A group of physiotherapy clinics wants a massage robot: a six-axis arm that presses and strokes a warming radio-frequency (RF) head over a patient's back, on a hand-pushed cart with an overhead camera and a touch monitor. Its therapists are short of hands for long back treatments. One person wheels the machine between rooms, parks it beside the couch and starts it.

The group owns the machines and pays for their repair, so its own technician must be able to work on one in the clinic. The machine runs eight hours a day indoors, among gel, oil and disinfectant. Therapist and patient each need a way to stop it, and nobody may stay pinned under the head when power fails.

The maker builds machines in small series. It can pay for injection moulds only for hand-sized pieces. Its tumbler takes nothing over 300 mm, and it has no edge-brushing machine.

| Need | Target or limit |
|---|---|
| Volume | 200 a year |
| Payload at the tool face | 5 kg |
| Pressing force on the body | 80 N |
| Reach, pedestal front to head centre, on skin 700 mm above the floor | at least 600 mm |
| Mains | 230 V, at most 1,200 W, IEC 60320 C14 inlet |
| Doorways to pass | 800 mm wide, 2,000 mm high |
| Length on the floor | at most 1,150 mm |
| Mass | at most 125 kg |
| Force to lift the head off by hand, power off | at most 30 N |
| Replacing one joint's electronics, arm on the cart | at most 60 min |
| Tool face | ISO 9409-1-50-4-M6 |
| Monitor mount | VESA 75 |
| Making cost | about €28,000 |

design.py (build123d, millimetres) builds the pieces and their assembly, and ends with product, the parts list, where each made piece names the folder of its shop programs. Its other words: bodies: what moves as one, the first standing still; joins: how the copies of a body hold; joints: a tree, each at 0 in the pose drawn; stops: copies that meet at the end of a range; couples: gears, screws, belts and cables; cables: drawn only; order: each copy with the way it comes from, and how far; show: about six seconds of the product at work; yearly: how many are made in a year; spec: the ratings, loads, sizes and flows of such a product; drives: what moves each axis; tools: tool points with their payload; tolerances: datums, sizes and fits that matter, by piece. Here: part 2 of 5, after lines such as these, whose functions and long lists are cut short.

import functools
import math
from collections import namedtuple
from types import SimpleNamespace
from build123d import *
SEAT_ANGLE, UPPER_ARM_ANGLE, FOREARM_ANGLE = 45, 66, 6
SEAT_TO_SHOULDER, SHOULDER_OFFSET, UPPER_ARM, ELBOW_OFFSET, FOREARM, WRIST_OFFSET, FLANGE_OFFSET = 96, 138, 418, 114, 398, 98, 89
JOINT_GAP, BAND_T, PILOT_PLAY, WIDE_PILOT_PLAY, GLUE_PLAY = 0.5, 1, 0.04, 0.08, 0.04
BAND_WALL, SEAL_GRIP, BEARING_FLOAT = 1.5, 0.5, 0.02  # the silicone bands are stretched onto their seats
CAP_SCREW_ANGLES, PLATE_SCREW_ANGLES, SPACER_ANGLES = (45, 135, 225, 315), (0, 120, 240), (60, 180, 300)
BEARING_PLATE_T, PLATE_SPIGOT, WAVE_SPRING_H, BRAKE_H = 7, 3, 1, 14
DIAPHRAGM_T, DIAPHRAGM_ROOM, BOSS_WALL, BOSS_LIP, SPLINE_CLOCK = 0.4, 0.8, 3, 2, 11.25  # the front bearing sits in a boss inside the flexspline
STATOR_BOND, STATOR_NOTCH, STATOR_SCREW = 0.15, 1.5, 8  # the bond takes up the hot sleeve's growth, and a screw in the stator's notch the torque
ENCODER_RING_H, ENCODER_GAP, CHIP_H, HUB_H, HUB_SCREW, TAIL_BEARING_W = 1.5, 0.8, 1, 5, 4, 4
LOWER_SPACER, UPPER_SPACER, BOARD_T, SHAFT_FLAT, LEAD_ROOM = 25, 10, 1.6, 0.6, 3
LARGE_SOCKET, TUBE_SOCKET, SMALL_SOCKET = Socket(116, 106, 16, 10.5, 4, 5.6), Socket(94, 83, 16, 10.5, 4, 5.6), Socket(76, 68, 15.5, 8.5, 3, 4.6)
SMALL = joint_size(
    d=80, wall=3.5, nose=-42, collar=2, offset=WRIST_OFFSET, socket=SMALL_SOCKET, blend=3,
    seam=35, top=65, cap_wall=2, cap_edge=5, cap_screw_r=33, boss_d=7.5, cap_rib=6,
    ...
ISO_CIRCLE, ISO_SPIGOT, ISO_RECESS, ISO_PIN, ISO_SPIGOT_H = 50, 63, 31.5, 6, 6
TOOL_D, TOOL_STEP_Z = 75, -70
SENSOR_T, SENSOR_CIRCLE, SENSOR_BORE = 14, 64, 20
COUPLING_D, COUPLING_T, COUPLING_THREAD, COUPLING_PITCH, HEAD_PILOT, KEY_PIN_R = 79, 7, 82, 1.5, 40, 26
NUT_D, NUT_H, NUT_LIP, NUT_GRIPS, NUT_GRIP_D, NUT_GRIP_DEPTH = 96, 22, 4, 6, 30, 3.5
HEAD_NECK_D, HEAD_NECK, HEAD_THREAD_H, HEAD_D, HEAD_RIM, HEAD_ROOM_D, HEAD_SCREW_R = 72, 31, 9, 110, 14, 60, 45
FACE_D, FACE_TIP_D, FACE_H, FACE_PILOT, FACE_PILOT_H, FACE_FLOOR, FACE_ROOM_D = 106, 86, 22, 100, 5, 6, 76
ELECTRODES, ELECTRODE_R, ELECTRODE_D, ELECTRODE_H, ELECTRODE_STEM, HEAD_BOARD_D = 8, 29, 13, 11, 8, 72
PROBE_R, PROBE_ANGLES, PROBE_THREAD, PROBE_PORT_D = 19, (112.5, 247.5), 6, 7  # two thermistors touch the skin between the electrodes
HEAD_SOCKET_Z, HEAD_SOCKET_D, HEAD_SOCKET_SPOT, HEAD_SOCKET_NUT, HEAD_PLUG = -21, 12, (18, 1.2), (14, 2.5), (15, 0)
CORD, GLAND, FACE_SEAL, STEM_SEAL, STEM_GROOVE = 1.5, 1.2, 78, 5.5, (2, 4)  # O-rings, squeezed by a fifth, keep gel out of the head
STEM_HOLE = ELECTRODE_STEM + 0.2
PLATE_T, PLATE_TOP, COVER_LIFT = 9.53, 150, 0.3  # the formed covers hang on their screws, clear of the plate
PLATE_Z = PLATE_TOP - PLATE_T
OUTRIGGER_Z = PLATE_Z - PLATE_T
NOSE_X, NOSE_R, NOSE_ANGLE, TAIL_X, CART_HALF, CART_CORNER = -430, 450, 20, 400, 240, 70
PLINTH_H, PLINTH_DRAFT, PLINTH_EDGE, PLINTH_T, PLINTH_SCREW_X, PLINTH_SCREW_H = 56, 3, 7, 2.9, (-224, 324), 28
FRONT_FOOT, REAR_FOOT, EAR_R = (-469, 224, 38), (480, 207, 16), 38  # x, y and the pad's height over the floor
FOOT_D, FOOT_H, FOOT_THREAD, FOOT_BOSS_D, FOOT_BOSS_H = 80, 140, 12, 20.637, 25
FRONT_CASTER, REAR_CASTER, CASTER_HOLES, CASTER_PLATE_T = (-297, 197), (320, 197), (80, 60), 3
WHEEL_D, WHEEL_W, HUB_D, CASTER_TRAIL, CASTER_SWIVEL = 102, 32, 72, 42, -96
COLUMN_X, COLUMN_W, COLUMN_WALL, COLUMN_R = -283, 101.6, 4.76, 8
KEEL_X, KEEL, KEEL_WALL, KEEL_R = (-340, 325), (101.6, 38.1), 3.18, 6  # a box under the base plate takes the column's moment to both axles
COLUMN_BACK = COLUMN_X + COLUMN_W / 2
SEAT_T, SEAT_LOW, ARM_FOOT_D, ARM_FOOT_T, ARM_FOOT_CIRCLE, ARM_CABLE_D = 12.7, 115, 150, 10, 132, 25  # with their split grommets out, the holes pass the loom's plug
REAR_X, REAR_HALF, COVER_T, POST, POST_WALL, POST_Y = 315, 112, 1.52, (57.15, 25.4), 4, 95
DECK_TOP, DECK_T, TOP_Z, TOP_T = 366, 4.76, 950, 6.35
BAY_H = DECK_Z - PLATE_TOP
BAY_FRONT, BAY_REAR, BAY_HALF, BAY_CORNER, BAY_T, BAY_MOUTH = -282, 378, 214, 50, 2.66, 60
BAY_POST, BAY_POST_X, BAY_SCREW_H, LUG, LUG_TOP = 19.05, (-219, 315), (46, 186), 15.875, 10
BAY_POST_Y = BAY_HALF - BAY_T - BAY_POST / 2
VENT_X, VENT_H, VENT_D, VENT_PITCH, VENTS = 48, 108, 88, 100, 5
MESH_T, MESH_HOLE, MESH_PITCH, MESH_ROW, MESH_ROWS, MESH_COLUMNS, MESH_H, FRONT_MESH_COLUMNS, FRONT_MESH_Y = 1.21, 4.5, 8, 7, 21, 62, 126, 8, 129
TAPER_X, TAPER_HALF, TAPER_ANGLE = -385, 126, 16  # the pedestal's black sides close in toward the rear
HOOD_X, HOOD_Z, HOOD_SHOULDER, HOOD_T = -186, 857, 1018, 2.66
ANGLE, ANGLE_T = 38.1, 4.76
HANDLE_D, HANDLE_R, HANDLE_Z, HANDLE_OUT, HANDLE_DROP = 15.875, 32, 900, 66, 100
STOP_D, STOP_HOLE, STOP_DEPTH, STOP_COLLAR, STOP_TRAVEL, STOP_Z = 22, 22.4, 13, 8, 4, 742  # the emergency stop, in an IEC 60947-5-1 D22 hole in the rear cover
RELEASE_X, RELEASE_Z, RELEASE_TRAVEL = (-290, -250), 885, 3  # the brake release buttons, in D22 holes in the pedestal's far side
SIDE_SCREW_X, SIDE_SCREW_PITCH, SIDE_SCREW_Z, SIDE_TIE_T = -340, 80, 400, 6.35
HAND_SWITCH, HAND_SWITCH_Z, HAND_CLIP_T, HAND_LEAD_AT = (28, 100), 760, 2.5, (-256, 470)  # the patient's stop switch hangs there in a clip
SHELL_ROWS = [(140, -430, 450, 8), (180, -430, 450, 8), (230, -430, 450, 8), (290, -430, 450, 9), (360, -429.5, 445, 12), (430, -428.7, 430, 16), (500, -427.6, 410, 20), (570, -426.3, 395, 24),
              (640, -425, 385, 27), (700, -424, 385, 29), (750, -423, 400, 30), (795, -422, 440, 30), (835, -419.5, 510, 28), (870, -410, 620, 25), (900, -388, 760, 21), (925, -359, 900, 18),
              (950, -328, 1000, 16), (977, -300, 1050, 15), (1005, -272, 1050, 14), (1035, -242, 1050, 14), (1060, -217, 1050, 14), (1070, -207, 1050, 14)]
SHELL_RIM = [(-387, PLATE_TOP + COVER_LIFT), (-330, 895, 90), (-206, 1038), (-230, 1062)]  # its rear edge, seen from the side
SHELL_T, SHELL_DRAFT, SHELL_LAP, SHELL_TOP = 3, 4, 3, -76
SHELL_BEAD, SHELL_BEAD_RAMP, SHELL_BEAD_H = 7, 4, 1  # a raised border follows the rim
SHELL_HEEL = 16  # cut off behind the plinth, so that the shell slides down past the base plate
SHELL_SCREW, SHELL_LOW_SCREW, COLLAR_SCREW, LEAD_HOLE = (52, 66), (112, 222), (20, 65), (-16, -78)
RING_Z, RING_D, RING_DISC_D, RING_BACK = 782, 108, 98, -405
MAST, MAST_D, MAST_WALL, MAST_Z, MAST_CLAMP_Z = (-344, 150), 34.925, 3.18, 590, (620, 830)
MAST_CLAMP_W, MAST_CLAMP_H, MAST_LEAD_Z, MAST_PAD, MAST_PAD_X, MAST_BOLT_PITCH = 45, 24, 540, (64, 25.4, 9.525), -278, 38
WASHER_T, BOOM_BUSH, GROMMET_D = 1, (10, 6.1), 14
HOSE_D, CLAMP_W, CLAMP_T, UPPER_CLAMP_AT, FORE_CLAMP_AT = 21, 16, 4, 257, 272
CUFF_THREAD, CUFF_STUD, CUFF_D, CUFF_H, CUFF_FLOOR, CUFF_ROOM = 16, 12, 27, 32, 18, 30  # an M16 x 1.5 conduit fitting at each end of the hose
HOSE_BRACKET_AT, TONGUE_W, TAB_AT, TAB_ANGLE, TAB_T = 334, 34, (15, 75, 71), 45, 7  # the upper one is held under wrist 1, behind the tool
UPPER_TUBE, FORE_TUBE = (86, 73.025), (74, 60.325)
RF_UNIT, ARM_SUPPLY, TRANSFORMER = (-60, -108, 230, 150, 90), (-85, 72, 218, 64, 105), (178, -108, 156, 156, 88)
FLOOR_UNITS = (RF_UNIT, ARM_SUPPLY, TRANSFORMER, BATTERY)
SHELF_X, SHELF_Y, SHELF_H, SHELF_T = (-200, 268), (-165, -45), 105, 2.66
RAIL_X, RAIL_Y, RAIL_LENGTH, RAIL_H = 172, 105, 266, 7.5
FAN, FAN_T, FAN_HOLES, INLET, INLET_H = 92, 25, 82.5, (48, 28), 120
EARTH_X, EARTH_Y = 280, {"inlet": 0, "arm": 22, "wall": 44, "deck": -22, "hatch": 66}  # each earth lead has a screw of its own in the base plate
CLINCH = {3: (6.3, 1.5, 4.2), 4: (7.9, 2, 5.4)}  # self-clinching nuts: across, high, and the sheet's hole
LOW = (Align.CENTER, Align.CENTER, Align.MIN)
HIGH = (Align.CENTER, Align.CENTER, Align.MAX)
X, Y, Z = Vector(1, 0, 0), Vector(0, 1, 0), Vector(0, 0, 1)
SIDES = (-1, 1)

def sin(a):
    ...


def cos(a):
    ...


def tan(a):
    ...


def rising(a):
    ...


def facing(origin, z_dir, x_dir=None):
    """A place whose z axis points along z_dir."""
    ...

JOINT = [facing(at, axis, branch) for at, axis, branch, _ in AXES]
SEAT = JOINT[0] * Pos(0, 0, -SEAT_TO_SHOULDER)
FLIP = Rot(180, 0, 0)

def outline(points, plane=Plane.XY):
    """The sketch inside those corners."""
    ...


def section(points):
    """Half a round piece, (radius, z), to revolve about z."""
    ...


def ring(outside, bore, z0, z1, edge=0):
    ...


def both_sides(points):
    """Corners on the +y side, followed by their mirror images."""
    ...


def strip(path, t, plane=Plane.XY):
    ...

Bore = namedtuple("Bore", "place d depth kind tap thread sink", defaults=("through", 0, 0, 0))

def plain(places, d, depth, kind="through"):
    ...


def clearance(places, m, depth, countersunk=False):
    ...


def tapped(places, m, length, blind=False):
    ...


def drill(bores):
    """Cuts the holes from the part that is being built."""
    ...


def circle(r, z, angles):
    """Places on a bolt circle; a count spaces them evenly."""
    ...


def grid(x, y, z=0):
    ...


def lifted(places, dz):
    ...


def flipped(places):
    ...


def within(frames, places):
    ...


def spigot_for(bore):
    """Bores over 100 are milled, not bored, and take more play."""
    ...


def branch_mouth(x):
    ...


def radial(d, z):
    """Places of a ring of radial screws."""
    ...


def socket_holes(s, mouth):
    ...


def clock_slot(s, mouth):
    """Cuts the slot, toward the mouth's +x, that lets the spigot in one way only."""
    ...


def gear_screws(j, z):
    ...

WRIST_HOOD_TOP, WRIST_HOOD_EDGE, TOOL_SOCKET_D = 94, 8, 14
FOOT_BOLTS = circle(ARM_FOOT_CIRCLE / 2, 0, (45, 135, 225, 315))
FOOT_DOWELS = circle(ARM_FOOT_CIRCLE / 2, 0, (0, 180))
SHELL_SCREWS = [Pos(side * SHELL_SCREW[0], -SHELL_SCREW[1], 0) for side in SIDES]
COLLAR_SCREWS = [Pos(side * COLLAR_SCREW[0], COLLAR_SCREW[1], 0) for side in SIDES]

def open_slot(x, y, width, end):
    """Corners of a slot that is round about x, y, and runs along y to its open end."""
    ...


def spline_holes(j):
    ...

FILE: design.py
def make_circular_spline(j):
    with BuildPart() as part:
        revolve(section(ring(j.spline[0], j.spline[1], j.gear_face, j.gear_face + j.spline[2], -0.5)), Axis.Z)
        drill(spline_holes(j))
    return part.part


def make_roller_inner_ring(j):
    with BuildPart() as part:
        revolve(section(ring(j.race_d - 0.06, j.spline[1] + 4, j.gear_ring_face, j.gear_flange_face - 1)), Axis.Z)
    return part.part


def make_roller_outer_ring(j):
    with BuildPart() as part:
        revolve(section(ring(spigot_for(j.gear_d), j.race_d, j.gear_ring_face, j.gear_flange_face, -0.3)), Axis.Z)
        drill(clearance(gear_screws(j, j.gear_ring_face), j.screw, j.gear_ring))
    return part.part


def make_flexspline(j):
    outside, flange, z = j.spline[1] / 2 - 0.05, spigot_for(j.gear_d) / 2, j.gear_flange_face
    with BuildPart() as part:
        revolve(section([(outside - DIAPHRAGM_T, j.gear_face + 1), (outside, j.gear_face + 1), (outside, z), (flange, z), (flange, j.gear_back, -0.3),
                         (j.race_d / 2, j.gear_back), (j.race_d / 2, z + DIAPHRAGM_T), (outside - DIAPHRAGM_T, z + DIAPHRAGM_T)]), Axis.Z)
        drill(clearance(gear_screws(j, z), j.screw, j.gear_flange))
    return part.part


def flat_key(j, z, height):
    """Fills a bore on the side of the shaft's flat."""
    with Locations((j.shaft_d / 2 + 0.03, 0, z)):
        Box(2 * SHAFT_FLAT, j.shaft_d / 2, height, align=LOW)


def make_wave_generator(j):
    bore, hub, cam = j.shaft_d / 2, j.shaft_d / 2 + 4, j.spline[1] / 2 - 0.7
    z0, z1 = j.gear_face + 1, j.gear_face + j.spline[2] + 1
    with BuildPart() as part:
        revolve(section([(bore, j.hub_face), (hub, j.hub_face), (hub, z0), (cam, z0, -0.5), (cam, z1, -0.5), (hub, z1), (hub, j.shaft_z + j.cam_length), (bore, j.shaft_z + j.cam_length)]), Axis.Z)
        flat_key(j, j.shaft_z + 0.5, j.cam_length - 3)
    return part.part


def make_v_ring(j):
    """As fitted: it grips the cable tube, and its lip runs on the wave generator's hub."""
    r, (_, width, height, _) = (j.tube[0] - SEAL_GRIP) / 2, j.v_ring
    with BuildPart() as part:
        revolve(section([(r, 0), (r + 0.6 * width, 0), (r + width, 0.65 * height), (r + 0.3 * width, 0.65 * height), (r + width + 0.5, height - 0.3), (r + width + 0.2, height + 0.2), (r, 0.75 * height)]), Axis.Z)
    return part.part


def make_bearing_ring(size, inner_ring_d, outer):
    """One ring of a ball bearing; the inner one carries the row of balls, which runs in the outer one's groove."""
    bore, outside, width = size
    play = 0.03 * outer
    with BuildPart() as part:
        revolve(section(ring(outside, inner_ring_d + 2 * play, 0, width, -0.3) if outer else ring(inner_ring_d, bore, 0, width)), Axis.Z)
        with Locations((0, 0, width / 2)):
            Torus(inner_ring_d / 2, (outside - bore) / 7 + play, mode=Mode.SUBTRACT if outer else Mode.ADD)
    return part.part


def make_rotor_bearing(j, outer):
    return make_bearing_ring(j.bearing, j.inner_ring_d, outer)


def make_tail_bearing(j, outer):
    return make_bearing_ring(j.tail_bearing, j.tail_bearing[0] + 2.4, outer)


def make_stator(j):
    outside, bore, length = j.stator
    turns = (length - j.rotor[2]) / 2
    with BuildPart() as part:
        revolve(section([(bore / 2 + 1.5, 0), (outside / 2, 0, -0.5), (outside / 2, length, -0.5), (bore / 2 + 1.5, length), (bore / 2, length - turns), (bore / 2, turns)]), Axis.Z)
        with Locations((0, outside / 2)):
            Box(3.1, 2 * STATOR_NOTCH, length, align=LOW, mode=Mode.SUBTRACT)
    return part.part


def make_brake(j):
    with BuildPart() as part:
        revolve(section(ring(j.brake_d, j.shaft_d + 2, 0, BRAKE_H, -0.3)), Axis.Z)
        revolve(section(ring(j.brake_circle - 5, 0, 2, 4.7)), Axis.Z, mode=Mode.SUBTRACT)
        Cylinder(j.bearing[1] / 2 - 2, 1, mode=Mode.SUBTRACT)
        drill(clearance(circle(j.brake_circle / 2, BRAKE_H, PLATE_SCREW_ANGLES), 3, BRAKE_H))
    return part.part


def make_brake_disc(j):
    with BuildPart() as part:
        revolve(section(ring(j.brake_circle - 6, j.shaft_d, 2.1, 4.6)), Axis.Z)
        flat_key(j, 2.1, 2.5)
    return part.part


def make_encoder_reader(j):
    with BuildPart() as part:
        revolve(section(ring(j.sleeve_d - 1, j.tube[0] + 3, 0, BOARD_T)), Axis.Z)
        drill(plain(circle(j.spacer_r, BOARD_T, SPACER_ANGLES), 3.2, BOARD_T))
        with Locations((j.ring_d / 2 + 4, 0, BOARD_T)):
            Box(4, 8, 3, align=LOW)  # socket
        with Locations((0, (j.ring_d + j.ring_bore) / 4, BOARD_T / 2)):
            Box(5, 4, BOARD_T + 2 * CHIP_H)  # a sensor on each face
    return part.part


# ---- Tool
ISO_SCREWS = flipped(circle(ISO_CIRCLE / 2, 0, (45, 135, 225, 315)))
ISO_DOWEL = Pos(ISO_CIRCLE / 2, 0, 0)
SENSOR_SCREWS = flipped(circle(SENSOR_CIRCLE / 2, 0, (20, 110, 200, 290)))
KEY_PIN = Pos(0, KEY_PIN_R, 0)
HEAD_SCREWS = circle(HEAD_SCREW_R, -HEAD_NECK, CAP_SCREW_ANGLES)
HEAD_SOCKET = Pos(0, 0, HEAD_SOCKET_Z) * branch_mouth(HEAD_NECK_D / 2)
ELECTRODE_PLACES = circle(ELECTRODE_R, 0, ELECTRODES) + [Pos(0, 0, 0)]
PROBE_PLACES = circle(PROBE_R, 0, PROBE_ANGLES)
SENSOR_SCREW_SEAT = 7.5


def tool_flange_profile():
    s, top, face = SMALL_SOCKET, SMALL.mouth, -FLANGE_OFFSET
    return [(ISO_RECESS / 2, face, -0.5), (ISO_SPIGOT / 2 - 0.01, face, -0.5), (ISO_SPIGOT / 2 - 0.01, face + ISO_SPIGOT_H), (TOOL_D / 2, face + ISO_SPIGOT_H, -0.5), (TOOL_D / 2, TOOL_STEP_Z - 0.5),
            (s.d / 2, TOOL_STEP_Z), (s.d / 2, top - s.band), (s.d / 2 - BAND_T, top - s.band), (s.d / 2 - BAND_T, top), (s.bore / 2, top, -0.5), (s.bore / 2, face + 12, 1), (ISO_RECESS / 2, face + 12, -0.5)]


def tool_flange_holes():
    face = [Pos(0, 0, -FLANGE_OFFSET)]
    return tapped(within(face, ISO_SCREWS), 6, 12) + plain(within(face, [ISO_DOWEL * FLIP]), ISO_PIN, 12, "reamed") + socket_holes(SMALL_SOCKET, Pos(0, 0, SMALL.mouth))


def make_tool_flange():
    """Its face is ISO 9409-1-50-4-M6."""
    with BuildPart() as part:
        revolve(section(tool_flange_profile()), Axis.Z)
        clock_slot(SMALL_SOCKET, Pos(0, 0, SMALL.mouth))
        drill(tool_flange_holes())
    return part.part


def sensor_holes():
    return tapped(lifted(SENSOR_SCREWS, SENSOR_T), 4, 8, blind=True)


def make_force_sensor():
    skirt = ISO_SPIGOT_H - 0.5
    with BuildPart() as part:
        revolve(section([(SENSOR_BORE / 2, -SENSOR_T, -0.5), (TOOL_D / 2, -SENSOR_T, -0.5), (TOOL_D / 2, skirt, -0.5), (ISO_SPIGOT / 2 + 0.01, skirt, -0.5), (ISO_SPIGOT / 2 + 0.01, 0), (SENSOR_BORE / 2, 0)]), Axis.Z)
        under = lifted(ISO_SCREWS, SENSOR_T)
        drill(clearance(under, 6, SENSOR_T) + plain(under, 11, SENSOR_T - SENSOR_SCREW_SEAT, "flat") + plain([ISO_DOWEL], ISO_PIN - 0.02, 6, "flat") + sensor_holes())
    return part.part


def coupling_plate_profile():
    pilot = (SENSOR_BORE - PILOT_PLAY) / 2
    return [(HEAD_PILOT / 2, -COUPLING_T, -0.5), (COUPLING_D / 2, -COUPLING_T, -0.3), (COUPLING_D / 2, 0, -0.3), (pilot, 0), (pilot, 2.5, -0.5), (6, 2.5), (6, -3.5), (HEAD_PILOT / 2, -3.5)]


def coupling_plate_holes():
    return clearance(lifted(SENSOR_SCREWS, COUPLING_T), 4, COUPLING_T, countersunk=True) + plain(lifted([KEY_PIN * FLIP], COUPLING_T), 3.98, COUPLING_T, "reamed")


def make_coupling_plate():
    with BuildPart() as part:
        revolve(section(coupling_plate_profile()), Axis.Z)
        drill(coupling_plate_holes())
    return part.part


NUT_RELIEF = 4.15


def coupling_nut_profile(bore=COUPLING_THREAD):
    return [(bore / 2, NUT_LIP - NUT_H, (bore - COUPLING_THREAD) / 2 - 0.5), (NUT_D / 2, NUT_LIP - NUT_H, -1.5), (NUT_D / 2, NUT_LIP, -2.5), (TOOL_D / 2 + 0.3, NUT_LIP), (TOOL_D / 2 + 0.3, 0), (bore / 2, 0)]


NUT_GRIP_PLACES = circle((NUT_D + NUT_GRIP_D) / 2 - NUT_GRIP_DEPTH, 0, NUT_GRIPS)
NUT_GROOVE = (-12, 2, 1.5)  # z, width, depth


def make_coupling_nut():
    """Turned by hand, it draws any of the heads against the coupling plate."""
    with BuildPart() as part:
        revolve(section(coupling_nut_profile()), Axis.Z)
        revolve(section(ring(COUPLING_THREAD + 1, 0, -NUT_RELIEF, 0)), Axis.Z, mode=Mode.SUBTRACT)
        revolve(section(ring(NUT_D + 2, NUT_D - 2 * NUT_GROOVE[2], NUT_GROOVE[0], NUT_GROOVE[0] + NUT_GROOVE[1])), Axis.Z, mode=Mode.SUBTRACT)
        with Locations(*NUT_GRIP_PLACES):
            Cylinder(NUT_GRIP_D / 2, 2 * NUT_H, mode=Mode.SUBTRACT)
    return part.part


HEAD_ROOF, HEAD_WALL, HEAD_FLAT_TOP = 7, (HEAD_NECK_D - HEAD_ROOM_D) / 2, HEAD_SOCKET_Z + 8


def head_body_profile():
    pilot, low = HEAD_PILOT / 2 - 0.04, -HEAD_NECK - HEAD_RIM
    return [(FACE_PILOT / 2, low, -0.5), (HEAD_D / 2, low, -0.5), (HEAD_D / 2, -HEAD_NECK, 4), (COUPLING_THREAD / 2, -HEAD_NECK), (COUPLING_THREAD / 2, 0, -1), (pilot, 0), (pilot, 3, -0.8), (0, 3),
            (0, -HEAD_ROOF), (HEAD_ROOM_D / 2, -HEAD_ROOF, 1), (HEAD_ROOM_D / 2, low + FACE_PILOT_H, -0.5), (FACE_PILOT / 2, low + FACE_PILOT_H)]


def head_body_holes():
    return (clearance(HEAD_SCREWS, 3, HEAD_RIM - FACE_PILOT_H, countersunk=True) + plain([KEY_PIN], 4.3, 4, "blind")
            + plain([HEAD_SOCKET], *HEAD_SOCKET_SPOT, "flat") + plain([HEAD_SOCKET], HEAD_SOCKET_D + 0.1, HEAD_WALL))


def head_flat():
    """The seat of the socket's flange, inside the neck"""
    return both_sides([(HEAD_ROOM_D / 2 - 10, -14.5), (HEAD_ROOM_D / 2 + 0.2, -14.5, 6.5)])


def make_head_body():
    with BuildPart() as part:
        revolve(section(head_body_profile()), Axis.Z)
        revolve(section(ring(COUPLING_THREAD + 2, HEAD_NECK_D, -HEAD_NECK, -HEAD_THREAD_H)), Axis.Z, mode=Mode.SUBTRACT)
        extrude(outline(head_flat(), Plane.XY.offset(HEAD_FLAT_TOP)), HEAD_NECK, -Z, mode=Mode.SUBTRACT)
        drill(head_body_holes())
    return part.part


def head_face_profile():
    pilot, seal, seat = FACE_PILOT / 2 - 0.15, FACE_SEAL / 2 + CORD, FACE_PILOT_H - GLAND
    return [(0, -FACE_H), (FACE_TIP_D / 2, -FACE_H, 6), (FACE_D / 2, -6, 12), (FACE_D / 2, -0.2), (pilot, -0.2), (pilot, FACE_PILOT_H, -0.8),
            (seal, FACE_PILOT_H), (seal, seat), (FACE_ROOM_D / 2, seat), (FACE_ROOM_D / 2, FACE_FLOOR - FACE_H, 1), (0, FACE_FLOOR - FACE_H)]


def head_face_holes():
    return ([Bore(p, STEM_HOLE, FACE_FLOOR, sink=STEM_HOLE + 1.2) for p in lifted(flipped(ELECTRODE_PLACES), FACE_H)]
            + tapped(lifted(HEAD_SCREWS, HEAD_NECK + FACE_PILOT_H), 3, 9, blind=True) + tapped(lifted(flipped(PROBE_PLACES), FACE_H), PROBE_THREAD, FACE_FLOOR))


def head_face_pocket():
    """Room for the pins of the board's plug"""
    return plain([Pos(*HEAD_PLUG, FACE_FLOOR - FACE_H)], 15, 2, "flat")


def make_head_face():
    with BuildPart() as part:
        revolve(section(head_face_profile()), Axis.Z)
        drill(head_face_holes() + head_face_pocket())
    return part.part


def electrode_profile():
    return [(0, -ELECTRODE_H), (ELECTRODE_D / 2, -ELECTRODE_H, 5.5), (ELECTRODE_D / 2, 0), (ELECTRODE_STEM / 2, 0), (ELECTRODE_STEM / 2, FACE_FLOOR, -0.5), (0, FACE_FLOOR)]


def electrode_holes():
    return tapped([Pos(0, 0, FACE_FLOOR)], 3, 6, blind=True)


def make_electrode():
    with BuildPart() as part:
        revolve(section(electrode_profile()), Axis.Z)
        revolve(section(ring(STEM_HOLE, STEM_HOLE - 2 * GLAND, *STEM_GROOVE)), Axis.Z, mode=Mode.SUBTRACT)
        drill(electrode_holes())
    return part.part


def make_skin_probe():
    """Its tip lies level with the electrodes' tips."""
    with BuildPart() as part:
        revolve(section([(0, -ELECTRODE_H), (PROBE_THREAD / 2, -ELECTRODE_H, 2), (PROBE_THREAD / 2, FACE_FLOOR, -0.5), (0, FACE_FLOOR)]), Axis.Z)
        with BuildSketch():
            RegularPolygon(4, 6, major_radius=False)
        extrude(amount=-3)
    return part.part


def make_head_board():
    """Shares the RF out to the electrodes; the probes' insulated leads only pass through it"""
    with BuildPart() as part:
        Cylinder(HEAD_BOARD_D / 2, BOARD_T, align=LOW)
        drill(plain(lifted(ELECTRODE_PLACES, BOARD_T), 3.2, BOARD_T) + plain(lifted(PROBE_PLACES, BOARD_T), PROBE_PORT_D, BOARD_T))
    return part.part


def make_head_connector():
    """It goes in from inside with its leads on, and a nut outside holds it."""
    r, seat = HEAD_SOCKET_D / 2, 0.2 - HEAD_WALL
    with BuildPart() as part:
        revolve(section([(0, -12), (5, -12), (5, seat - 1.5), (r + 1, seat - 1.5), (r + 1, seat), (r, seat), (r, 4, -0.5), (4.5, 4), (4.5, -3), (0, -3)]), Axis.Z)
    return part.part


def make_head_plug():
    with BuildPart() as part:
        revolve(section([(0, -2.8), (4.48, -2.8, -0.5), (4.48, 4), (7, 4, -0.5), (7, 12), (6, 12), (6, 27, 2), (0, 27)]), Axis.Z)
        with Locations(facing((0, 0, 20), -X)):
            Cone(5, 4, 18, align=LOW)
    return part.part


def make_tool_socket():
    with BuildPart() as part:
        revolve(section([(0, -49.5), (4, -49.5), (6.5, -37), (8.5, -37, -1), (8.5, -17), (7.5, -17), (7.5, -3), (10, -3), (10, 0), (TOOL_SOCKET_D / 2, 0), (TOOL_SOCKET_D / 2, 12.5, -0.5), (0, 12.5)]), Axis.Z)
    return part.part


CLAMP_SLIT, CLAMP_EAR, CLAMP_EYE, GUIDE_SLEEVE = 2, 7, 20, 10
CLAMP_EARS = {UPPER_TUBE: Rot(0, 0, 90), FORE_TUBE: Location()}


def clamp_screw(tube):
    return CLAMP_EARS[tube] * facing((-tube[0] / 2 - CLAMP_T - 6, CLAMP_SLIT / 2 + CLAMP_EAR, 0), Y)


def collar(tube):
    """Slit, round an arm tube, with two ears for its screw."""
    r = tube[0] / 2
    with BuildPart() as part:
        with BuildSketch():
            Circle(r + CLAMP_T)
            with Locations(CLAMP_EARS[tube] * Pos(-r - 8, 0)):
                RectangleRounded(17, 2 * CLAMP_EAR + CLAMP_SLIT, 1.5)
                Rectangle(20, CLAMP_SLIT, mode=Mode.SUBTRACT)
            Circle(r, mode=Mode.SUBTRACT)
        extrude(amount=CLAMP_W / 2, both=True)
        drill(clearance([clamp_screw(tube)], 4, 2 * CLAMP_EAR + CLAMP_SLIT))
    return part.part


def eye_place(tube):
    return Pos(tube[0] / 2 + CLAMP_EYE, 0, 0)


def hose_eye(bore):
    """bore: (radius, z) from below."""
    with BuildPart() as part:
        revolve(section([*bore, (HOSE_D / 2 + CLAMP_T, bore[-1][1]), (HOSE_D / 2 + CLAMP_T, bore[0][1])]), Axis.Z)
    return part.part


def hose_clamp(tube, eye):
    with BuildPart() as part:
        add(collar(tube))
        with Locations((tube[0] / 2 + CLAMP_T / 2, 0, 0)):
            Box(CLAMP_EYE - HOSE_D / 2 - CLAMP_T, 12, CLAMP_W, align=(Align.MIN, Align.CENTER, Align.CENTER))
        with Locations(eye_place(tube)):
            add(eye)
    return part.part


def make_upper_hose_clamp():
    """The hose slides in its flared sleeve, so that shoulder and elbow share the slack."""
    r, low, high = HOSE_D / 2 + 0.5, -CLAMP_W / 2, CLAMP_W / 2 + GUIDE_SLEEVE
    return hose_clamp(UPPER_TUBE, hose_eye([(r + 1.5, low), (r, low + 5), (r, high - 5), (r + 1.5, high)]))


KEEPER_PITCH = 38
KEEPER_SCREWS = [facing((CLAMP_EAR, side * KEEPER_PITCH / 2, 0), X) for side in SIDES]


def make_hose_keeper():
    """Half of the eye that anchors the hose: its rib sits in one of the corrugations"""
    r = HOSE_D / 2 + 0.1
    with BuildPart() as part:
        with BuildSketch():
            RectangleRounded(2 * CLAMP_EAR, KEEPER_PITCH + 11, 1.5)
            Circle(r + CLAMP_T / 2, mode=Mode.SUBTRACT)
        extrude(amount=CLAMP_W / 2, both=True)
        add(hose_eye([(r, -CLAMP_W / 2), (r, -1.2), (r - 0.9, -0.3), (r - 0.9, 0.3), (r, 1.2), (r, CLAMP_W / 2)]))
        split(bisect_by=Plane.YZ)
        drill(clearance(KEEPER_SCREWS, 4, CLAMP_EAR))
    return part.part


def make_fore_hose_clamp():
    """The hose is laid into its half eye, and the keeper is screwed over it."""
    return hose_clamp(FORE_TUBE, Rot(0, 0, 180) * make_hose_keeper())


TAB = Pos(*TAB_AT) * Rot(TAB_ANGLE, 0, 0)


def make_hose_bracket():
    """A collar at the forearm's end, with a tongue under the wrist's housing and a tab for the hose's cuff"""
    r, half = FORE_TUBE[0] / 2, CLAMP_W / 2
    tab = [(TAB * Pos(0, across, up)).position for across, up in ((-CUFF_ROOM / 2, -TAB_T), (CUFF_ROOM / 2, -TAB_T), (CUFF_ROOM / 2, 0))]
    clear = SMALL.d / 2 + 2
    knee = TAB_AT[2] - (TAB_AT[1] - clear) * tan(TAB_ANGLE)
    side = [(r / 2, -half), (r + 14, -half), *[(p.Y, p.Z, 2) for p in tab], (clear, knee, 6), (clear, half), (r / 2, half)]
    with BuildPart() as part:
        extrude(outline(side, Plane.YZ.offset(TAB_AT[0])), TONGUE_W / 2, both=True)
        Cylinder(r + CLAMP_T / 2, CLAMP_W, mode=Mode.SUBTRACT)
        add(collar(FORE_TUBE))
        drill(plain([TAB], CUFF_THREAD + 0.4, TAB_T))
        # A driver reaches the wrist's screw through a window with a pointed roof
        with BuildSketch(Plane(radial(4 * r, FOREARM - SMALL.branch + SMALL_SOCKET.back - HOSE_BRACKET_AT)[1])):
            RegularPolygon(6, 4)
        extrude(amount=-r, mode=Mode.SUBTRACT)
    return part.part


def make_hose_cuff():
    """Its shoulder lies on z = 0. The hose latches in its socket and can turn there; a cord grip in its neck holds the lead."""
    lead, stud, r = RF_LEAD_D / 2, CUFF_THREAD / 2, CUFF_D / 2
    with BuildPart() as part:
        revolve(section([(lead, -CUFF_STUD), (stud, -CUFF_STUD, -0.8), (stud, 0), (10, 0), (10, 9), (r, 13), (r, CUFF_H, 1.5), (HOSE_D / 2, CUFF_H), (HOSE_D / 2, CUFF_FLOOR), (lead, CUFF_FLOOR)]), Axis.Z)
        with BuildSketch():
            RegularPolygon(11, 6, major_radius=False)
            Circle(stud, mode=Mode.SUBTRACT)
        extrude(amount=8)
    return part.part


# ---- Cart: frame
def cart_outline(inset=0):
    r, half, corner = NOSE_R - inset, CART_HALF - inset, CART_CORNER - inset
    apex = NOSE_X + NOSE_R - r / cos(NOSE_ANGLE)
    return both_sides([(apex, 0, r), (apex + half * tan(NOSE_ANGLE), half, corner), (TAIL_X - inset, half, corner)])


def unit_screws(unit, z=0):
    """The four screws in the flanges of an electric unit."""
    x, y, length, width, _ = unit
    return within([Pos(x, y, z)], grid(length - 16, width - 16) if unit is TRANSFORMER else grid(length + 12, width - 40))


def caster_places(caster, z=0):
    return [Pos(caster[0], side * caster[1], z) for side in SIDES]


def caster_screws(caster):
    return within(caster_places(caster, PLATE_T), grid(*CASTER_HOLES))


BAY_POSTS = [Pos(x, side * BAY_POST_Y, 0) * Rot(0, 0, side * 90) for x in BAY_POST_X for side in SIDES]
SHELF_PILLARS = [Pos(x, y, 0) for x in SHELF_X for y in SHELF_Y]
RAIL_SCREWS = [Pos(RAIL_X + side * (RAIL_LENGTH / 2 - 10), RAIL_Y, 0) for side in SIDES]
EARTH_SCREWS = [Pos(EARTH_X, y, 0) for y in EARTH_Y.values()]
FEET = [Pos(x, side * y, z) for x, y, z in (FRONT_FOOT, REAR_FOOT) for side in SIDES]


def base_plate_holes():
    small = [p for unit in FLOOR_UNITS for p in unit_screws(unit)] + SHELF_PILLARS + RAIL_SCREWS + EARTH_SCREWS
    return tapped(caster_screws(FRONT_CASTER) + caster_screws(REAR_CASTER), 8, PLATE_T) + tapped(lifted(small, PLATE_T), 4, PLATE_T)


def base_plate_outline():
    return cart_outline(-2)


def make_base_plate():
    with BuildPart() as part:
        extrude(outline(base_plate_outline()), PLATE_T, Z)
        drill(base_plate_holes())
    return part.part


FRONT_OUTRIGGER, REAR_OUTRIGGER = (FRONT_FOOT, FRONT_CASTER, NOSE_X + 5), (REAR_FOOT, REAR_CASTER, TAIL_X)


def outrigger_outline(foot, caster, edge):
    out = math.copysign(1, foot[0])
    tip, inner = foot[0] + out * EAR_R, caster[0] - out * 55
    return both_sides([(edge, foot[1] - EAR_R, 36), (tip, foot[1] - EAR_R, EAR_R - 1), (tip, foot[1] + EAR_R, EAR_R - 1), (foot[0] - out * 40, foot[1] + EAR_R, 80),
                       (caster[0] + out * 60, CART_HALF, 80), (inner, CART_HALF, 10), (inner, caster[1] - 50, 10), (edge - out * 60, caster[1] - 50, 25)])


def outrigger(foot, caster, edge):
    """A cross plate under one end of the cart, with a pad for each caster and an ear for each foot."""
    with BuildPart() as part:
        extrude(outline(outrigger_outline(foot, caster, edge)), PLATE_T, Z)
        drill(plain(caster_screws(caster), 10, PLATE_T) + plain(caster_places(foot, PLATE_T), FOOT_THREAD + 1.5, PLATE_T))
    return part.part


def make_front_outrigger():
    return outrigger(*FRONT_OUTRIGGER)


def make_rear_outrigger():
    return outrigger(*REAR_OUTRIGGER)


def foot_boss_holes():
    return tapped([FLIP], FOOT_THREAD, FOOT_BOSS_H)


def make_foot_boss():
    with BuildPart() as part:
        Cylinder(FOOT_BOSS_D / 2, FOOT_BOSS_H, align=LOW)
        drill(foot_boss_holes())
    return part.part


def box_section(w, h, wall, r, plane=Plane.XY):
    with BuildSketch(plane) as sketch:
        RectangleRounded(w, h, r)
        RectangleRounded(w - 2 * wall, h - 2 * wall, r - wall, mode=Mode.SUBTRACT)
    return sketch.sketch


def make_keel():
    with BuildPart() as part:
        extrude(box_section(*KEEL, KEEL_WALL, KEEL_R, Plane.YZ.offset(KEEL_X[0])), KEEL_X[1] - KEEL_X[0])
    return part.part


KEEL_ENDS = [facing((x, 0, PLATE_Z - KEEL[1] / 2), X * -side, Y) for x, side in zip(KEEL_X, SIDES)]


def make_keel_plug():
    """Its skirt stands 0.2 over the tube's bore all round."""
    inset = KEEL_WALL - 0.2
    with BuildPart() as part:
        with BuildSketch():
            RectangleRounded(KEEL[0] - 1, KEEL[1] - 1, KEEL_R)
        extrude(amount=-3)
        extrude(box_section(KEEL[0] - 2 * inset, KEEL[1] - 2 * inset, 1.5, KEEL_R - inset), 14)
    return part.part


SEAT_UNDER = (SEAT * Pos(0, 0, -SEAT_T)).position

COLUMN_H = SEAT_UNDER.Z + (COLUMN_X - SEAT_UNDER.X) / tan(SEAT_ANGLE) - PLATE_TOP
COLUMN_PLACE = Pos(COLUMN_X, 0, PLATE_TOP)
COVER_SCREWS = [facing((COLUMN_BACK, side * 28, z), X) for z in (410, HOOD_Z - 22) for side in SIDES]
MAST_PADS = [facing((MAST_PAD_X, COLUMN_W / 2, z), Y, X) for z in MAST_CLAMP_Z]
PAD_BOLTS = [Pos(side * MAST_BOLT_PITCH / 2, 0, 0) for side in SIDES]
MAST_BOLTS = within(MAST_PADS, lifted(PAD_BOLTS, MAST_PAD[2]))
COLUMN_PORT = facing((COLUMN_BACK, 0, 280), X)


def column_holes():
    home = [COLUMN_PLACE.inverse()]
    return (tapped(within(home, COVER_SCREWS), 4, COLUMN_WALL) + plain(within(home, within(MAST_PADS, PAD_BOLTS)), 10, COLUMN_WALL)
            + plain(within(home, [COLUMN_PORT]), ARM_CABLE_D, COLUMN_WALL))


def make_column():
    """Carries the arm, and leads its harness down to the bay"""
    with BuildPart() as part:
        extrude(box_section(COLUMN_W, COLUMN_W, COLUMN_WALL, COLUMN_R), COLUMN_H + COLUMN_W)
        split(bisect_by=Plane((0, 0, COLUMN_H), z_dir=rising(SEAT_ANGLE)), keep=Keep.BOTTOM)
        drill(column_holes())
    return part.part


def mast_pad_holes():
    return tapped(lifted(PAD_BOLTS, MAST_PAD[2]), 8, MAST_PAD[2])


def make_mast_pad():
    """Welded to the column, it gives the two bolts of a mast clamp their thread"""
    with BuildPart() as part:
        Box(*MAST_PAD, align=LOW)
        drill(mast_pad_holes())
    return part.part


def arm_seat_holes():
    return (tapped(lifted(FOOT_BOLTS, SEAT_T), 8, SEAT_T) + plain(lifted(FOOT_DOWELS, SEAT_T), 7.98, SEAT_T, "reamed")
            + tapped([Pos(*LEAD_HOLE, SEAT_T)], CUFF_THREAD, SEAT_T) + tapped(lifted(SHELL_SCREWS, SEAT_T), 4, 8, blind=True))


def make_arm_seat():
    r = ARM_FOOT_D / 2 + 1
    with BuildPart() as part:
        extrude(outline([(r, r, r - 1), (-r, r, r - 1), (-r, -SEAT_LOW, 20), (r, -SEAT_LOW, 20)]), SEAT_T, Z)
        drill(plain([Pos(0, 0, SEAT_T)], ARM_CABLE_D, SEAT_T) + arm_seat_holes())
    return part.part


REAR_SCREW_Z = (410, 660, TOP_Z - 22)
POST_R, KEY_HOLE_D, FLANK_SCREW_X, FLANK_SCREW_Z = 6, 11, 14, (425, 520)
HANDLE_SEAT = facing((POST[0] / 2, 0, HANDLE_Z - PLATE_TOP), X)


def flank_screws(half):
    return [facing((FLANK_SCREW_X, side * half, z), Y * side) for side in SIDES for z in FLANK_SCREW_Z]


def rear_post_holes():
    screws = [facing((side * POST[0] / 2, 0, z - PLATE_TOP), X * side) for side in SIDES for z in REAR_SCREW_Z] + within([Pos(0, 0, -PLATE_TOP)], flank_screws(POST[1] / 2))
    # The handle's screw goes in through the front wall, and clamps the rear one alone
    return tapped(screws, 4, POST_WALL) + clearance([HANDLE_SEAT], 6, POST_WALL) + plain([Rot(0, 0, 180) * HANDLE_SEAT], KEY_HOLE_D, POST_WALL)


def make_rear_post():
    with BuildPart() as part:
        extrude(box_section(*POST, POST_WALL, POST_R), TOP_Z - 1 - PLATE_TOP)
        drill(rear_post_holes())
    return part.part


def bay_post_holes():
    return tapped([facing((BAY_POST / 2, 0, h), X) for h in BAY_SCREW_H], 4, 8, blind=True) + tapped([Pos(0, 0, BAY_H)], 4, 9, blind=True)


def make_bay_post():
    with BuildPart() as part:
        Box(BAY_POST, BAY_POST, BAY_H, align=LOW)
        drill(bay_post_holes())
    return part.part


def lug_holes():
    return tapped([branch_mouth(LUG / 2)], 4, LUG)


def lug(height, lean):
    """A stub on the base plate behind a cover, with its screw at the origin; it leans as the cover does"""
    with BuildPart() as part:
        with Locations((0, 0, LUG_TOP)):
            Box(LUG, LUG, height + 2 * LUG_TOP, align=HIGH)
        split(bisect_by=Plane(Pos(0, 0, -height) * Rot(0, lean, 0)))
        drill(lug_holes())
    return part.part


PLINTH_LUG_H = (PLINTH_SCREW_H - (PLINTH_T + LUG / 2) * sin(PLINTH_DRAFT)) / cos(PLINTH_DRAFT)
SHELL_LUG_H = SHELL_LOW_SCREW[1] - PLATE_TOP
# Places on the covers' outer faces, x pointing outward
PLINTH_FIXINGS = [Pos(x, side * (CART_HALF - PLINTH_SCREW_H * tan(PLINTH_DRAFT)), PLINTH_SCREW_H) * Rot(0, 0, side * 90) * Rot(0, -PLINTH_DRAFT, 0) for x in PLINTH_SCREW_X for side in SIDES]
SHELL_FIXINGS = [Pos(NOSE_X + NOSE_R, 0, SHELL_LOW_SCREW[1]) * Rot(0, 0, 180 + side * math.degrees(math.asin(SHELL_LOW_SCREW[0] / NOSE_R))) * Pos(NOSE_R, 0, 0) for side in SIDES]


def make_plinth_lug():
    return lug(PLINTH_LUG_H, PLINTH_DRAFT)


def make_shell_lug():
    return lug(SHELL_LUG_H, 0)


# ---- Cart: casters and feet
AXLE_DROP = OUTRIGGER_Z - WHEEL_D / 2
FORK_T, AXLE_D, RACE_H = 3, 10, 12


def make_caster_plate(swivel=False):
    with BuildPart() as part:
        with BuildSketch():
            RectangleRounded(CASTER_HOLES[0] + 22, CASTER_HOLES[1] + 22, 9)
        extrude(amount=-CASTER_PLATE_T)
        if swivel:
            Cylinder(31, RACE_H, align=HIGH)
            Cylinder(7, RACE_H + 8, align=HIGH)
        drill(clearance(grid(*CASTER_HOLES), 8, CASTER_PLATE_T))
    return part.part


def fork_legs(side_view, trail):
    """Two cheeks and the hole for the axle bolt."""
    for side in SIDES:
        extrude(outline(side_view, Plane.XZ.offset(side * (WHEEL_W / 2 + 3))), FORK_T, Y * -side)
    with Locations(facing((trail, 0, -AXLE_DROP), Y)):
        Cylinder(AXLE_D / 2, WHEEL_W + 12, mode=Mode.SUBTRACT)


def make_axle_bolt():
    half = WHEEL_W / 2 + 3 + FORK_T
    with BuildPart() as part:
        Cylinder(AXLE_D / 2, 2 * half)
        for side in SIDES:
            with BuildSketch(Plane.XY.offset(side * half)):
                RegularPolygon(8, 6, major_radius=False)
            extrude(amount=side * 6)
    return part.part


def make_fixed_fork():
    with BuildPart() as part:
        add(make_caster_plate())
        fork_legs([(-40, -1), (40, -1), (14, -AXLE_DROP - 15, 15), (-14, -AXLE_DROP - 15, 15)], 0)
    return part.part


def make_swivel_fork():
    top = -RACE_H - 0.05
    with BuildPart() as part:
        revolve(section(ring(68, 14.1, top - 9, top, 2)), Axis.Z)
        fork_legs([(-26, top - 3), (58, top - 3, 6), (CASTER_TRAIL + 15, -AXLE_DROP - 14, 13), (CASTER_TRAIL - 14, -AXLE_DROP - 14, 13), (-26, top - 16, 8)], CASTER_TRAIL)
        extrude(strip([(28, top - 6), (70, top - 6, 10), (96, top - 24, 10), (120, top - 24)], 5, Plane.XZ), WHEEL_W / 2 + 4, both=True)
    return part.part


def make_wheel_hub():
    half, rim = WHEEL_W / 2, HUB_D / 2
    with BuildPart() as part:
        revolve(section([(p[0], p[1]) for p in both_sides([(AXLE_D / 2 + 0.05, half + 2.9), (11, half + 2.9), (13, half - 6), (rim - 7, half - 6), (rim - 4, half - 1), (rim, half - 1)])]), Axis.Z)
        with BuildSketch():
            with PolarLocations(22, 5):
                SlotOverall(18, 10, rotation=90)
        extrude(amount=half, both=True, mode=Mode.SUBTRACT)
    return part.part


FOOT_PAD_T, FOOT_HEX_TOP = 6, 40


def make_levelling_foot():
    with BuildPart() as part:
        revolve(section([(0, FOOT_PAD_T), (FOOT_D / 2, FOOT_PAD_T), (FOOT_D / 2, 13, 4), (13, 27, 6), (10, 32), (FOOT_THREAD / 2, 32), (FOOT_THREAD / 2, FOOT_H, -1), (0, FOOT_H)]), Axis.Z)
        with BuildSketch(Plane.XY.offset(FOOT_HEX_TOP)):
            RegularPolygon(8, 6, major_radius=False)
        extrude(amount=-9)
    return part.part


# ---- Cart: covers
def taper(x):
    """Half the width over the pedestal's black sides."""
    return TAPER_HALF - (x - TAPER_X) * tan(TAPER_ANGLE)


def plinth_body(inset=0, below=0):
    with BuildPart() as body:
        extrude(outline(cart_outline(inset / cos(PLINTH_DRAFT) - below * tan(PLINTH_DRAFT))[::-1], Plane.XY.offset(-below)), PLINTH_H - inset + below, taper=PLINTH_DRAFT)
        fillet(body.edges().group_by(Axis.Z)[-1], PLINTH_EDGE - inset)
    return body.part


def plinth_opening():
    gap, cheek, rim = 4, taper(SHELL_RIM[0][0]) + SHELL_T + 2.5, SHELL_RIM[0][0] + 7
    return both_sides([(NOSE_X - 12, cheek, 5), (rim, cheek, 5), (rim + 8, taper(rim + 8) + 1.5), (BAY_FRONT - gap, taper(BAY_FRONT - gap) + 1.5, 2),
                       (BAY_FRONT - gap, BAY_HALF + gap, BAY_CORNER + gap), (BAY_REAR + gap, BAY_HALF + gap, BAY_CORNER + gap)])


def plinth_holes():
    return plain(within(PLINTH_FIXINGS, [branch_mouth(0)]), 5.5, PLINTH_T)


def make_plinth():
    with BuildPart() as part:
        add(plinth_body())
        add(plinth_body(PLINTH_T, 1), mode=Mode.SUBTRACT)
        split(bisect_by=Plane.XY.offset(COVER_LIFT))
        extrude(outline(plinth_opening()), PLINTH_H, Z, mode=Mode.SUBTRACT)
        drill(plinth_holes())
    return part.part


def rim_x(z):
    a, b = SHELL_RIM[:2] if z < SHELL_RIM[1][1] else SHELL_RIM[1:3]
    return a[0] + (z - a[1]) * (b[0] - a[0]) / (b[1] - a[1])


def shell_section(k, inset, skirt):
    """One level section: a crown between two round corners, and flanks that open toward the rim and step out to its border."""
    z, ridge, crown, corner = SHELL_ROWS[k]
    below, above = SHELL_ROWS[max(k - 1, 0)], SHELL_ROWS[min(k + 1, len(SHELL_ROWS) - 1)]
    ridge += inset * math.hypot(1, (above[1] - below[1]) / (above[0] - below[0]))
    crown, corner = crown - inset, corner - inset
    along, out = Vector(cos(SHELL_DRAFT), sin(SHELL_DRAFT)), Vector(-sin(SHELL_DRAFT), cos(SHELL_DRAFT))
    rim, middle = Vector(rim_x(z), taper(rim_x(z)) + 2 - SHELL_BEAD_H + SHELL_T - inset, z), Vector(ridge + crown, 0, z)
    start = rim - out * corner - middle
    centre = rim - out * corner - along * (start.dot(along) + math.sqrt((crown - corner) ** 2 - start.dot(out) ** 2))
    way, border = (centre - middle).normalized(), SHELL_BEAD - inset / 2
    half = [centre + way * corner, centre + (way + out).normalized() * corner, centre + out * corner, rim - along * (border + SHELL_BEAD_RAMP),
            *[rim + out * SHELL_BEAD_H + along * reach for reach in (-border, skirt)]]
    other = [Vector(p.X, -p.Y, z) for p in half]
    straight = half[2:] + other[:1:-1]
    return Wire([Edge.make_three_point_arc(*other[2::-1]), Edge.make_three_point_arc(other[0], (ridge, 0, z), half[0]), Edge.make_three_point_arc(*half[:3]),
                 *[Edge.make_line(a, b) for a, b in zip(straight, straight[1:])]])


@functools.cache
def shell_body(inset=0, skirt=25):
    return Solid.make_loft([shell_section(k, inset, skirt) for k in range(len(SHELL_ROWS))])


RING_PLACE = facing((RING_BACK, 0, RING_Z), -X, Y)
SHELL_FACE = JOINT[0] * Pos(0, 0, SHELL_TOP)
SHELL_SPOT, SHELL_PAD_H, SHELL_SPACER_H, COLLAR_GAP, COLLAR_HORN = 1.2, 5.6, 16.6, 0.5, 22
ARM_HOLE_D, RING_HOLE_D, SHELL_SPOT_D = LARGE_SOCKET.d + 4, RING_D + 0.3, 9.5
SHELL_EDGE = (SHELL_FACE.inverse() * Pos(SHELL_RIM[2][0], 0, SHELL_RIM[2][1])).position.Y
COLLAR_PLACE = SEAT * Pos(0, 0, ARM_FOOT_T + SHELL_PAD_H)


def shell_heel():
    x, z = SHELL_RIM[0]
    return [(x - SHELL_HEEL, z), (rim_x(z + SHELL_HEEL), z + SHELL_HEEL)]


def shell_slots():
    """For the hose's cuff and for the arm. They are open to the top edge, so that the shell comes off with the arm in place"""
    return [open_slot(*LEAD_HOLE, CUFF_ROOM, 15 - ARM_HOLE_D / 2), open_slot(0, 0, ARM_HOLE_D, SHELL_EDGE + 6)]


def shell_holes():
    return plain(within(SHELL_FIXINGS, [branch_mouth(0)]), 5.5, SHELL_T) + plain(within([SHELL_FACE], lifted(SHELL_SCREWS, -SHELL_SPOT)), 5, SHELL_T + 1)


def make_pedestal_shell():
    with BuildPart() as part:
        add(shell_body())
        add(shell_body(SHELL_T, 40), mode=Mode.SUBTRACT)
        extrude(outline([*shell_heel(), *SHELL_RIM[1:], (NOSE_X - 20, SHELL_RIM[-1][1]), (NOSE_X - 20, SHELL_RIM[0][1])], Plane.XZ), CART_HALF, both=True, mode=Mode.INTERSECT)
        for slot in shell_slots():
            extrude(outline(slot, Plane(SHELL_FACE)), 8, both=True, mode=Mode.SUBTRACT)
        drill(plain(lifted([RING_PLACE], 25), RING_HOLE_D, 25) + plain(within([SHELL_FACE], SHELL_SCREWS), SHELL_SPOT_D, SHELL_SPOT, "flat") + shell_holes())
    return part.part


def make_shell_collar():
    """Closes the shell's slot behind the arm"""
    half = ARM_HOLE_D / 2 - COLLAR_GAP
    with BuildPart() as part:
        extrude(outline([(half, COLLAR_HORN), (half, SHELL_EDGE, 1), (-half, SHELL_EDGE, 1), (-half, COLLAR_HORN)]), SHELL_T, Z)
        Cylinder(ARM_HOLE_D / 2, SHELL_T, align=LOW, mode=Mode.SUBTRACT)
        drill(plain(lifted(COLLAR_SCREWS, SHELL_T), 5, SHELL_T))
    return part.part


RING_FLOOR, RING_DRAFT, RING_H = 4, 1, 30


def flush_disc(d, inset=0):
    """A drafted disc from the ring light's back to the shell's face, where it is d across."""
    slope = RING_H / 2 * tan(RING_DRAFT)
    with BuildPart() as disc:
        Cone(d / 2 + slope, d / 2 - slope, RING_H, align=LOW)
        add(shell_body(inset).moved(RING_PLACE.inverse()), mode=Mode.INTERSECT)
    return disc.part


def make_ring_lens():
    seat = RING_DISC_D / 2 + 0.6  # clears the scar of the disc's gate
    with BuildPart() as part:
        add(flush_disc(RING_D))
        revolve(section([(0, 0), (seat - 8.4, 0), (seat - 8.3, RING_FLOOR), (seat, RING_FLOOR), (seat + RING_H * tan(RING_DRAFT), RING_H), (0, RING_H)]), Axis.Z, mode=Mode.SUBTRACT)
    return part.part


def ring_disc_room():
    """The hollow behind the disc, rounded by half the wall where its skirt meets its face"""
    with BuildPart() as room:
        add(flush_disc(RING_DISC_D - 2 * SHELL_T, SHELL_T))
        fillet(room.faces().sort_by(Axis.Z)[-1].edges(), SHELL_T / 2)
    return room.part


def make_ring_disc():
    with BuildPart() as part:
        add(flush_disc(RING_DISC_D))
        add(ring_disc_room(), mode=Mode.SUBTRACT)
        split(bisect_by=Plane.XY.offset(RING_FLOOR))
    return part.part


BEND_R = 2  # inside, in the thin covers


def side_line(x):
    """A point on the middle plane of the pedestal's far side."""
    return (x, taper(x) - COVER_T / 2 / cos(TAPER_ANGLE))


def pedestal_cover_path():
    return both_sides([side_line(TAPER_X), (*side_line(COLUMN_BACK + COVER_T / 2), BEND_R + COVER_T / 2)])


def behind_shell(z0):
    """The black sides seen from the side: they tuck in under the shell's rim."""
    knee, peak = SHELL_RIM[1:3]
    return [(rim_x(z0) - SHELL_LAP, z0), (knee[0] - SHELL_LAP, knee[1], knee[2]), (peak[0] - SHELL_LAP, peak[1] + 1), (HOOD_X, HOOD_SHOULDER), (HOOD_X, z0)]


def on_far_side(x, z):
    return facing((x, taper(x), z), (sin(TAPER_ANGLE), cos(TAPER_ANGLE), 0))


CAMERA_PORT, HAND_PORT = on_far_side(COLUMN_X, MAST_LEAD_Z), on_far_side(*HAND_LEAD_AT)
RELEASES = [on_far_side(x, RELEASE_Z) for x in RELEASE_X]
HAND_CLIP = facing(on_far_side(COLUMN_X, HAND_SWITCH_Z).position, (sin(TAPER_ANGLE), cos(TAPER_ANGLE), 0), Z)
HAND_CLIP_SCREWS = [Pos(side * 16, 0, 0) for side in SIDES]
HAND_PLACE = HAND_CLIP * Pos(0, 0, HAND_SWITCH[0] / 2 + 2 * HAND_CLIP_T) * branch_mouth(30)

SIDE_TIES = [Pos(SIDE_SCREW_X, side * taper(SIDE_SCREW_X), SIDE_SCREW_Z) * Rot(0, 0, -side * TAPER_ANGLE) * Pos(0, (1 - side) * SIDE_TIE_T / 2 - side * COVER_T, 0) * Rot(90, 0, 0) for side in SIDES]
TIE_HOLES = [Pos(x, 0, SIDE_TIE_T) for x in (0, SIDE_SCREW_PITCH)]
SIDE_SCREWS = lifted(within(SIDE_TIES[:1], TIE_HOLES) + flipped(within(SIDE_TIES[1:], lifted(TIE_HOLES, -SIDE_TIE_T))), COVER_T)


def side_tie_holes():
    return tapped(TIE_HOLES, 4, SIDE_TIE_T)


def make_side_tie():
    """Behind the two screws of a black side; its tongue keeps the cheek below flush"""
    edge, low = 9, DECK_TOP - SIDE_SCREW_Z - 14
    with BuildPart() as part:
        extrude(outline([(-edge, edge, 3), (-edge, low, 3), (edge, low, 3), (edge, -edge, 5), (SIDE_SCREW_PITCH + edge, -edge, 3), (SIDE_SCREW_PITCH + edge, edge, 3)]), SIDE_TIE_T, Z)
        drill(side_tie_holes())
    return part.part


def make_pedestal_cover():
    with BuildPart() as part:
        extrude(strip(pedestal_cover_path(), COVER_T, Plane.XY.offset(DECK_TOP)), HOOD_Z - DECK_TOP, Z)
        for side in SIDES:
            ends = [side_line(TAPER_X), side_line(COLUMN_BACK - 6), side_line(HOOD_X + 5)]
            for end, z in ((ends[1], DECK_TOP), (ends[2], HOOD_Z + 2)):  # a slit frees the upper part from the bend
                extrude(strip([(x, side * y) for x, y in (ends[0], end)], COVER_T, Plane.XY.offset(z)), 700, Z)
        extrude(outline(behind_shell(DECK_TOP + 0.5), Plane.XZ), CART_HALF, both=True, mode=Mode.INTERSECT)
        drill(plain([on_far_side(p.position.X, p.position.Z) for p in MAST_BOLTS], 29, COVER_T) + plain([CAMERA_PORT, HAND_PORT], GROMMET_D, COVER_T)
              + plain(lifted(COVER_SCREWS, COVER_T), 5, COVER_T) + plain(RELEASES, STOP_HOLE, COVER_T) + clearance(within([HAND_CLIP], HAND_CLIP_SCREWS) + SIDE_SCREWS, 4, COVER_T))
    return part.part


CHEEK_SCREWS = [facing((BAY_FRONT, side * 76, PLATE_TOP + h), -X) for side in SIDES for h in (40, 180)]


def cheek_path(side):
    x = BAY_FRONT - COVER_T / 2
    return [(p[0], side * p[1], *p[2:]) for p in (side_line(TAPER_X - 10), (*side_line(x), BEND_R + COVER_T / 2), (x, BAY_MOUTH + 4))]


def make_near_cheek():
    """The black side below the deck."""
    with BuildPart() as part:
        extrude(strip(cheek_path(-1), COVER_T), DECK_TOP, Z)
        extrude(outline(behind_shell(PLATE_TOP + 1), Plane.XZ), CART_HALF, both=True, mode=Mode.INTERSECT)
        drill(clearance(lifted(CHEEK_SCREWS[:2], COVER_T), 4, COVER_T))
    return part.part


def make_far_cheek():
    with BuildPart() as part:
        add(make_near_cheek())
        mirror(about=Plane.XZ, mode=Mode.REPLACE)
    return part.part


FRONT_BRACKET_HALF, FRONT_BRACKET_SCREW_Y, REAR_BRACKET_HALF = 50, 35, REAR_HALF - 3
FRONT_BRACKET = Pos(HOOD_X, 0, TOP_Z) * FLIP
REAR_BRACKET = Pos(REAR_X, 0, TOP_Z) * Rot(0, 180, 0)


def bracket_screws(y):
    """The screws in a bracket's upright leg, and in its level one."""
    return [facing((ANGLE_T, side * y, TOP_Z - REAR_SCREW_Z[-1]), X) for side in SIDES], [Pos(24, side * (y - 12), 0) * FLIP for side in SIDES]


def hood_path():
    x0, x1, r = COLUMN_BACK + COVER_T + HOOD_T / 2, HOOD_X - HOOD_T / 2, 3 + HOOD_T / 2
    return [(x0, HOOD_Z - 34), (x0, HOOD_Z + 4, r), (x1, HOOD_Z + 4, r), (x1, HOOD_SHOULDER - 1, r), (x1 - 29, HOOD_SHOULDER + 28)]


HOOD_NUTS = flipped(within([FRONT_BRACKET], lifted(bracket_screws(FRONT_BRACKET_SCREW_Y)[0], -ANGLE_T - HOOD_T)))


def make_pedestal_hood():
    """Closes the pedestal's overhang behind the arm, and carries the front of the top."""
    wide, narrow, end = taper(COLUMN_BACK + 9) - COVER_T - 1, taper(HOOD_X) - COVER_T - 0.5, hood_path()[-1]
    with BuildPart() as part:
        extrude(strip(hood_path(), HOOD_T, Plane.XZ), wide, both=True)
        extrude(outline(both_sides([(COLUMN_BACK, wide), (COLUMN_BACK + 9, wide), (HOOD_X - 7, narrow), (HOOD_X + 1, narrow)])), 1100, Z, mode=Mode.INTERSECT)
        for side in SIDES:
            with Locations((HOOD_X, side * (narrow + 20), TOP_Z)):
                Box(120, 40, 120, align=LOW, mode=Mode.SUBTRACT)
        tip = Vector(end[0], 0, end[1])
        fillet([e for e in part.edges() if abs(e.length - HOOD_T) < 0.01 and abs((e.center() - tip).length - narrow) < 0.01], 16)
        drill(clearance(lifted(COVER_SCREWS[2:], COVER_T + HOOD_T), 4, HOOD_T) + plain(HOOD_NUTS, CLINCH[4][2], HOOD_T))
    return part.part


def bracket_holes(y):
    upright, level = bracket_screws(y)
    return clearance(upright, 4, ANGLE_T) + tapped(level, 4, ANGLE_T)


def top_bracket(half, y):
    with BuildPart() as part:
        extrude(outline([(0, 0), (ANGLE, 0), (ANGLE, ANGLE_T), (ANGLE_T, ANGLE_T), (ANGLE_T, ANGLE), (0, ANGLE)], Plane.XZ), half, both=True)
        drill(bracket_holes(y))
    return part.part


def make_front_bracket():
    return top_bracket(FRONT_BRACKET_HALF, FRONT_BRACKET_SCREW_Y)


def make_rear_bracket():
    return top_bracket(REAR_BRACKET_HALF, POST_Y)


def mesh_rows(columns):
    """Centres of a staggered field of holes, row by row, about its middle."""
    return [[((i - (columns - 1 - row % 2) / 2) * MESH_PITCH, (row - (MESH_ROWS - 1) / 2) * MESH_ROW) for i in range(columns - row % 2)] for row in range(MESH_ROWS)]


def mesh_field(columns):
    return sum(mesh_rows(columns), [])


def bay_wall_path():
    front, rear, half, r = BAY_FRONT + BAY_T / 2, BAY_REAR - BAY_T / 2, BAY_HALF - BAY_T / 2, BAY_CORNER - BAY_T / 2
    return both_sides([(front, BAY_MOUTH), (front, half, r), (rear, half, r)])


def on_bay_side(side, x, h):
    return facing((x, side * BAY_HALF, h), Y * side, X * -side)


BAY_SCREWS = [on_bay_side(side, x, h) for side in SIDES for x in BAY_POST_X for h in BAY_SCREW_H]
FANS = [on_bay_side(1, VENT_X + side * VENT_PITCH, VENT_H) * Pos(0, 0, -BAY_T) * FLIP for side in SIDES]
INLET_PLACE = facing((BAY_REAR, 0, INLET_H), X, Y)
INLET_SCREWS = [Pos(0, side * 20, 0) for side in SIDES]
FAN_STUDS = within(FANS, grid(FAN_HOLES, FAN_HOLES, -BAY_T))
WALL_STUD = facing((BAY_REAR, EARTH_Y["wall"], INLET_H), -X)
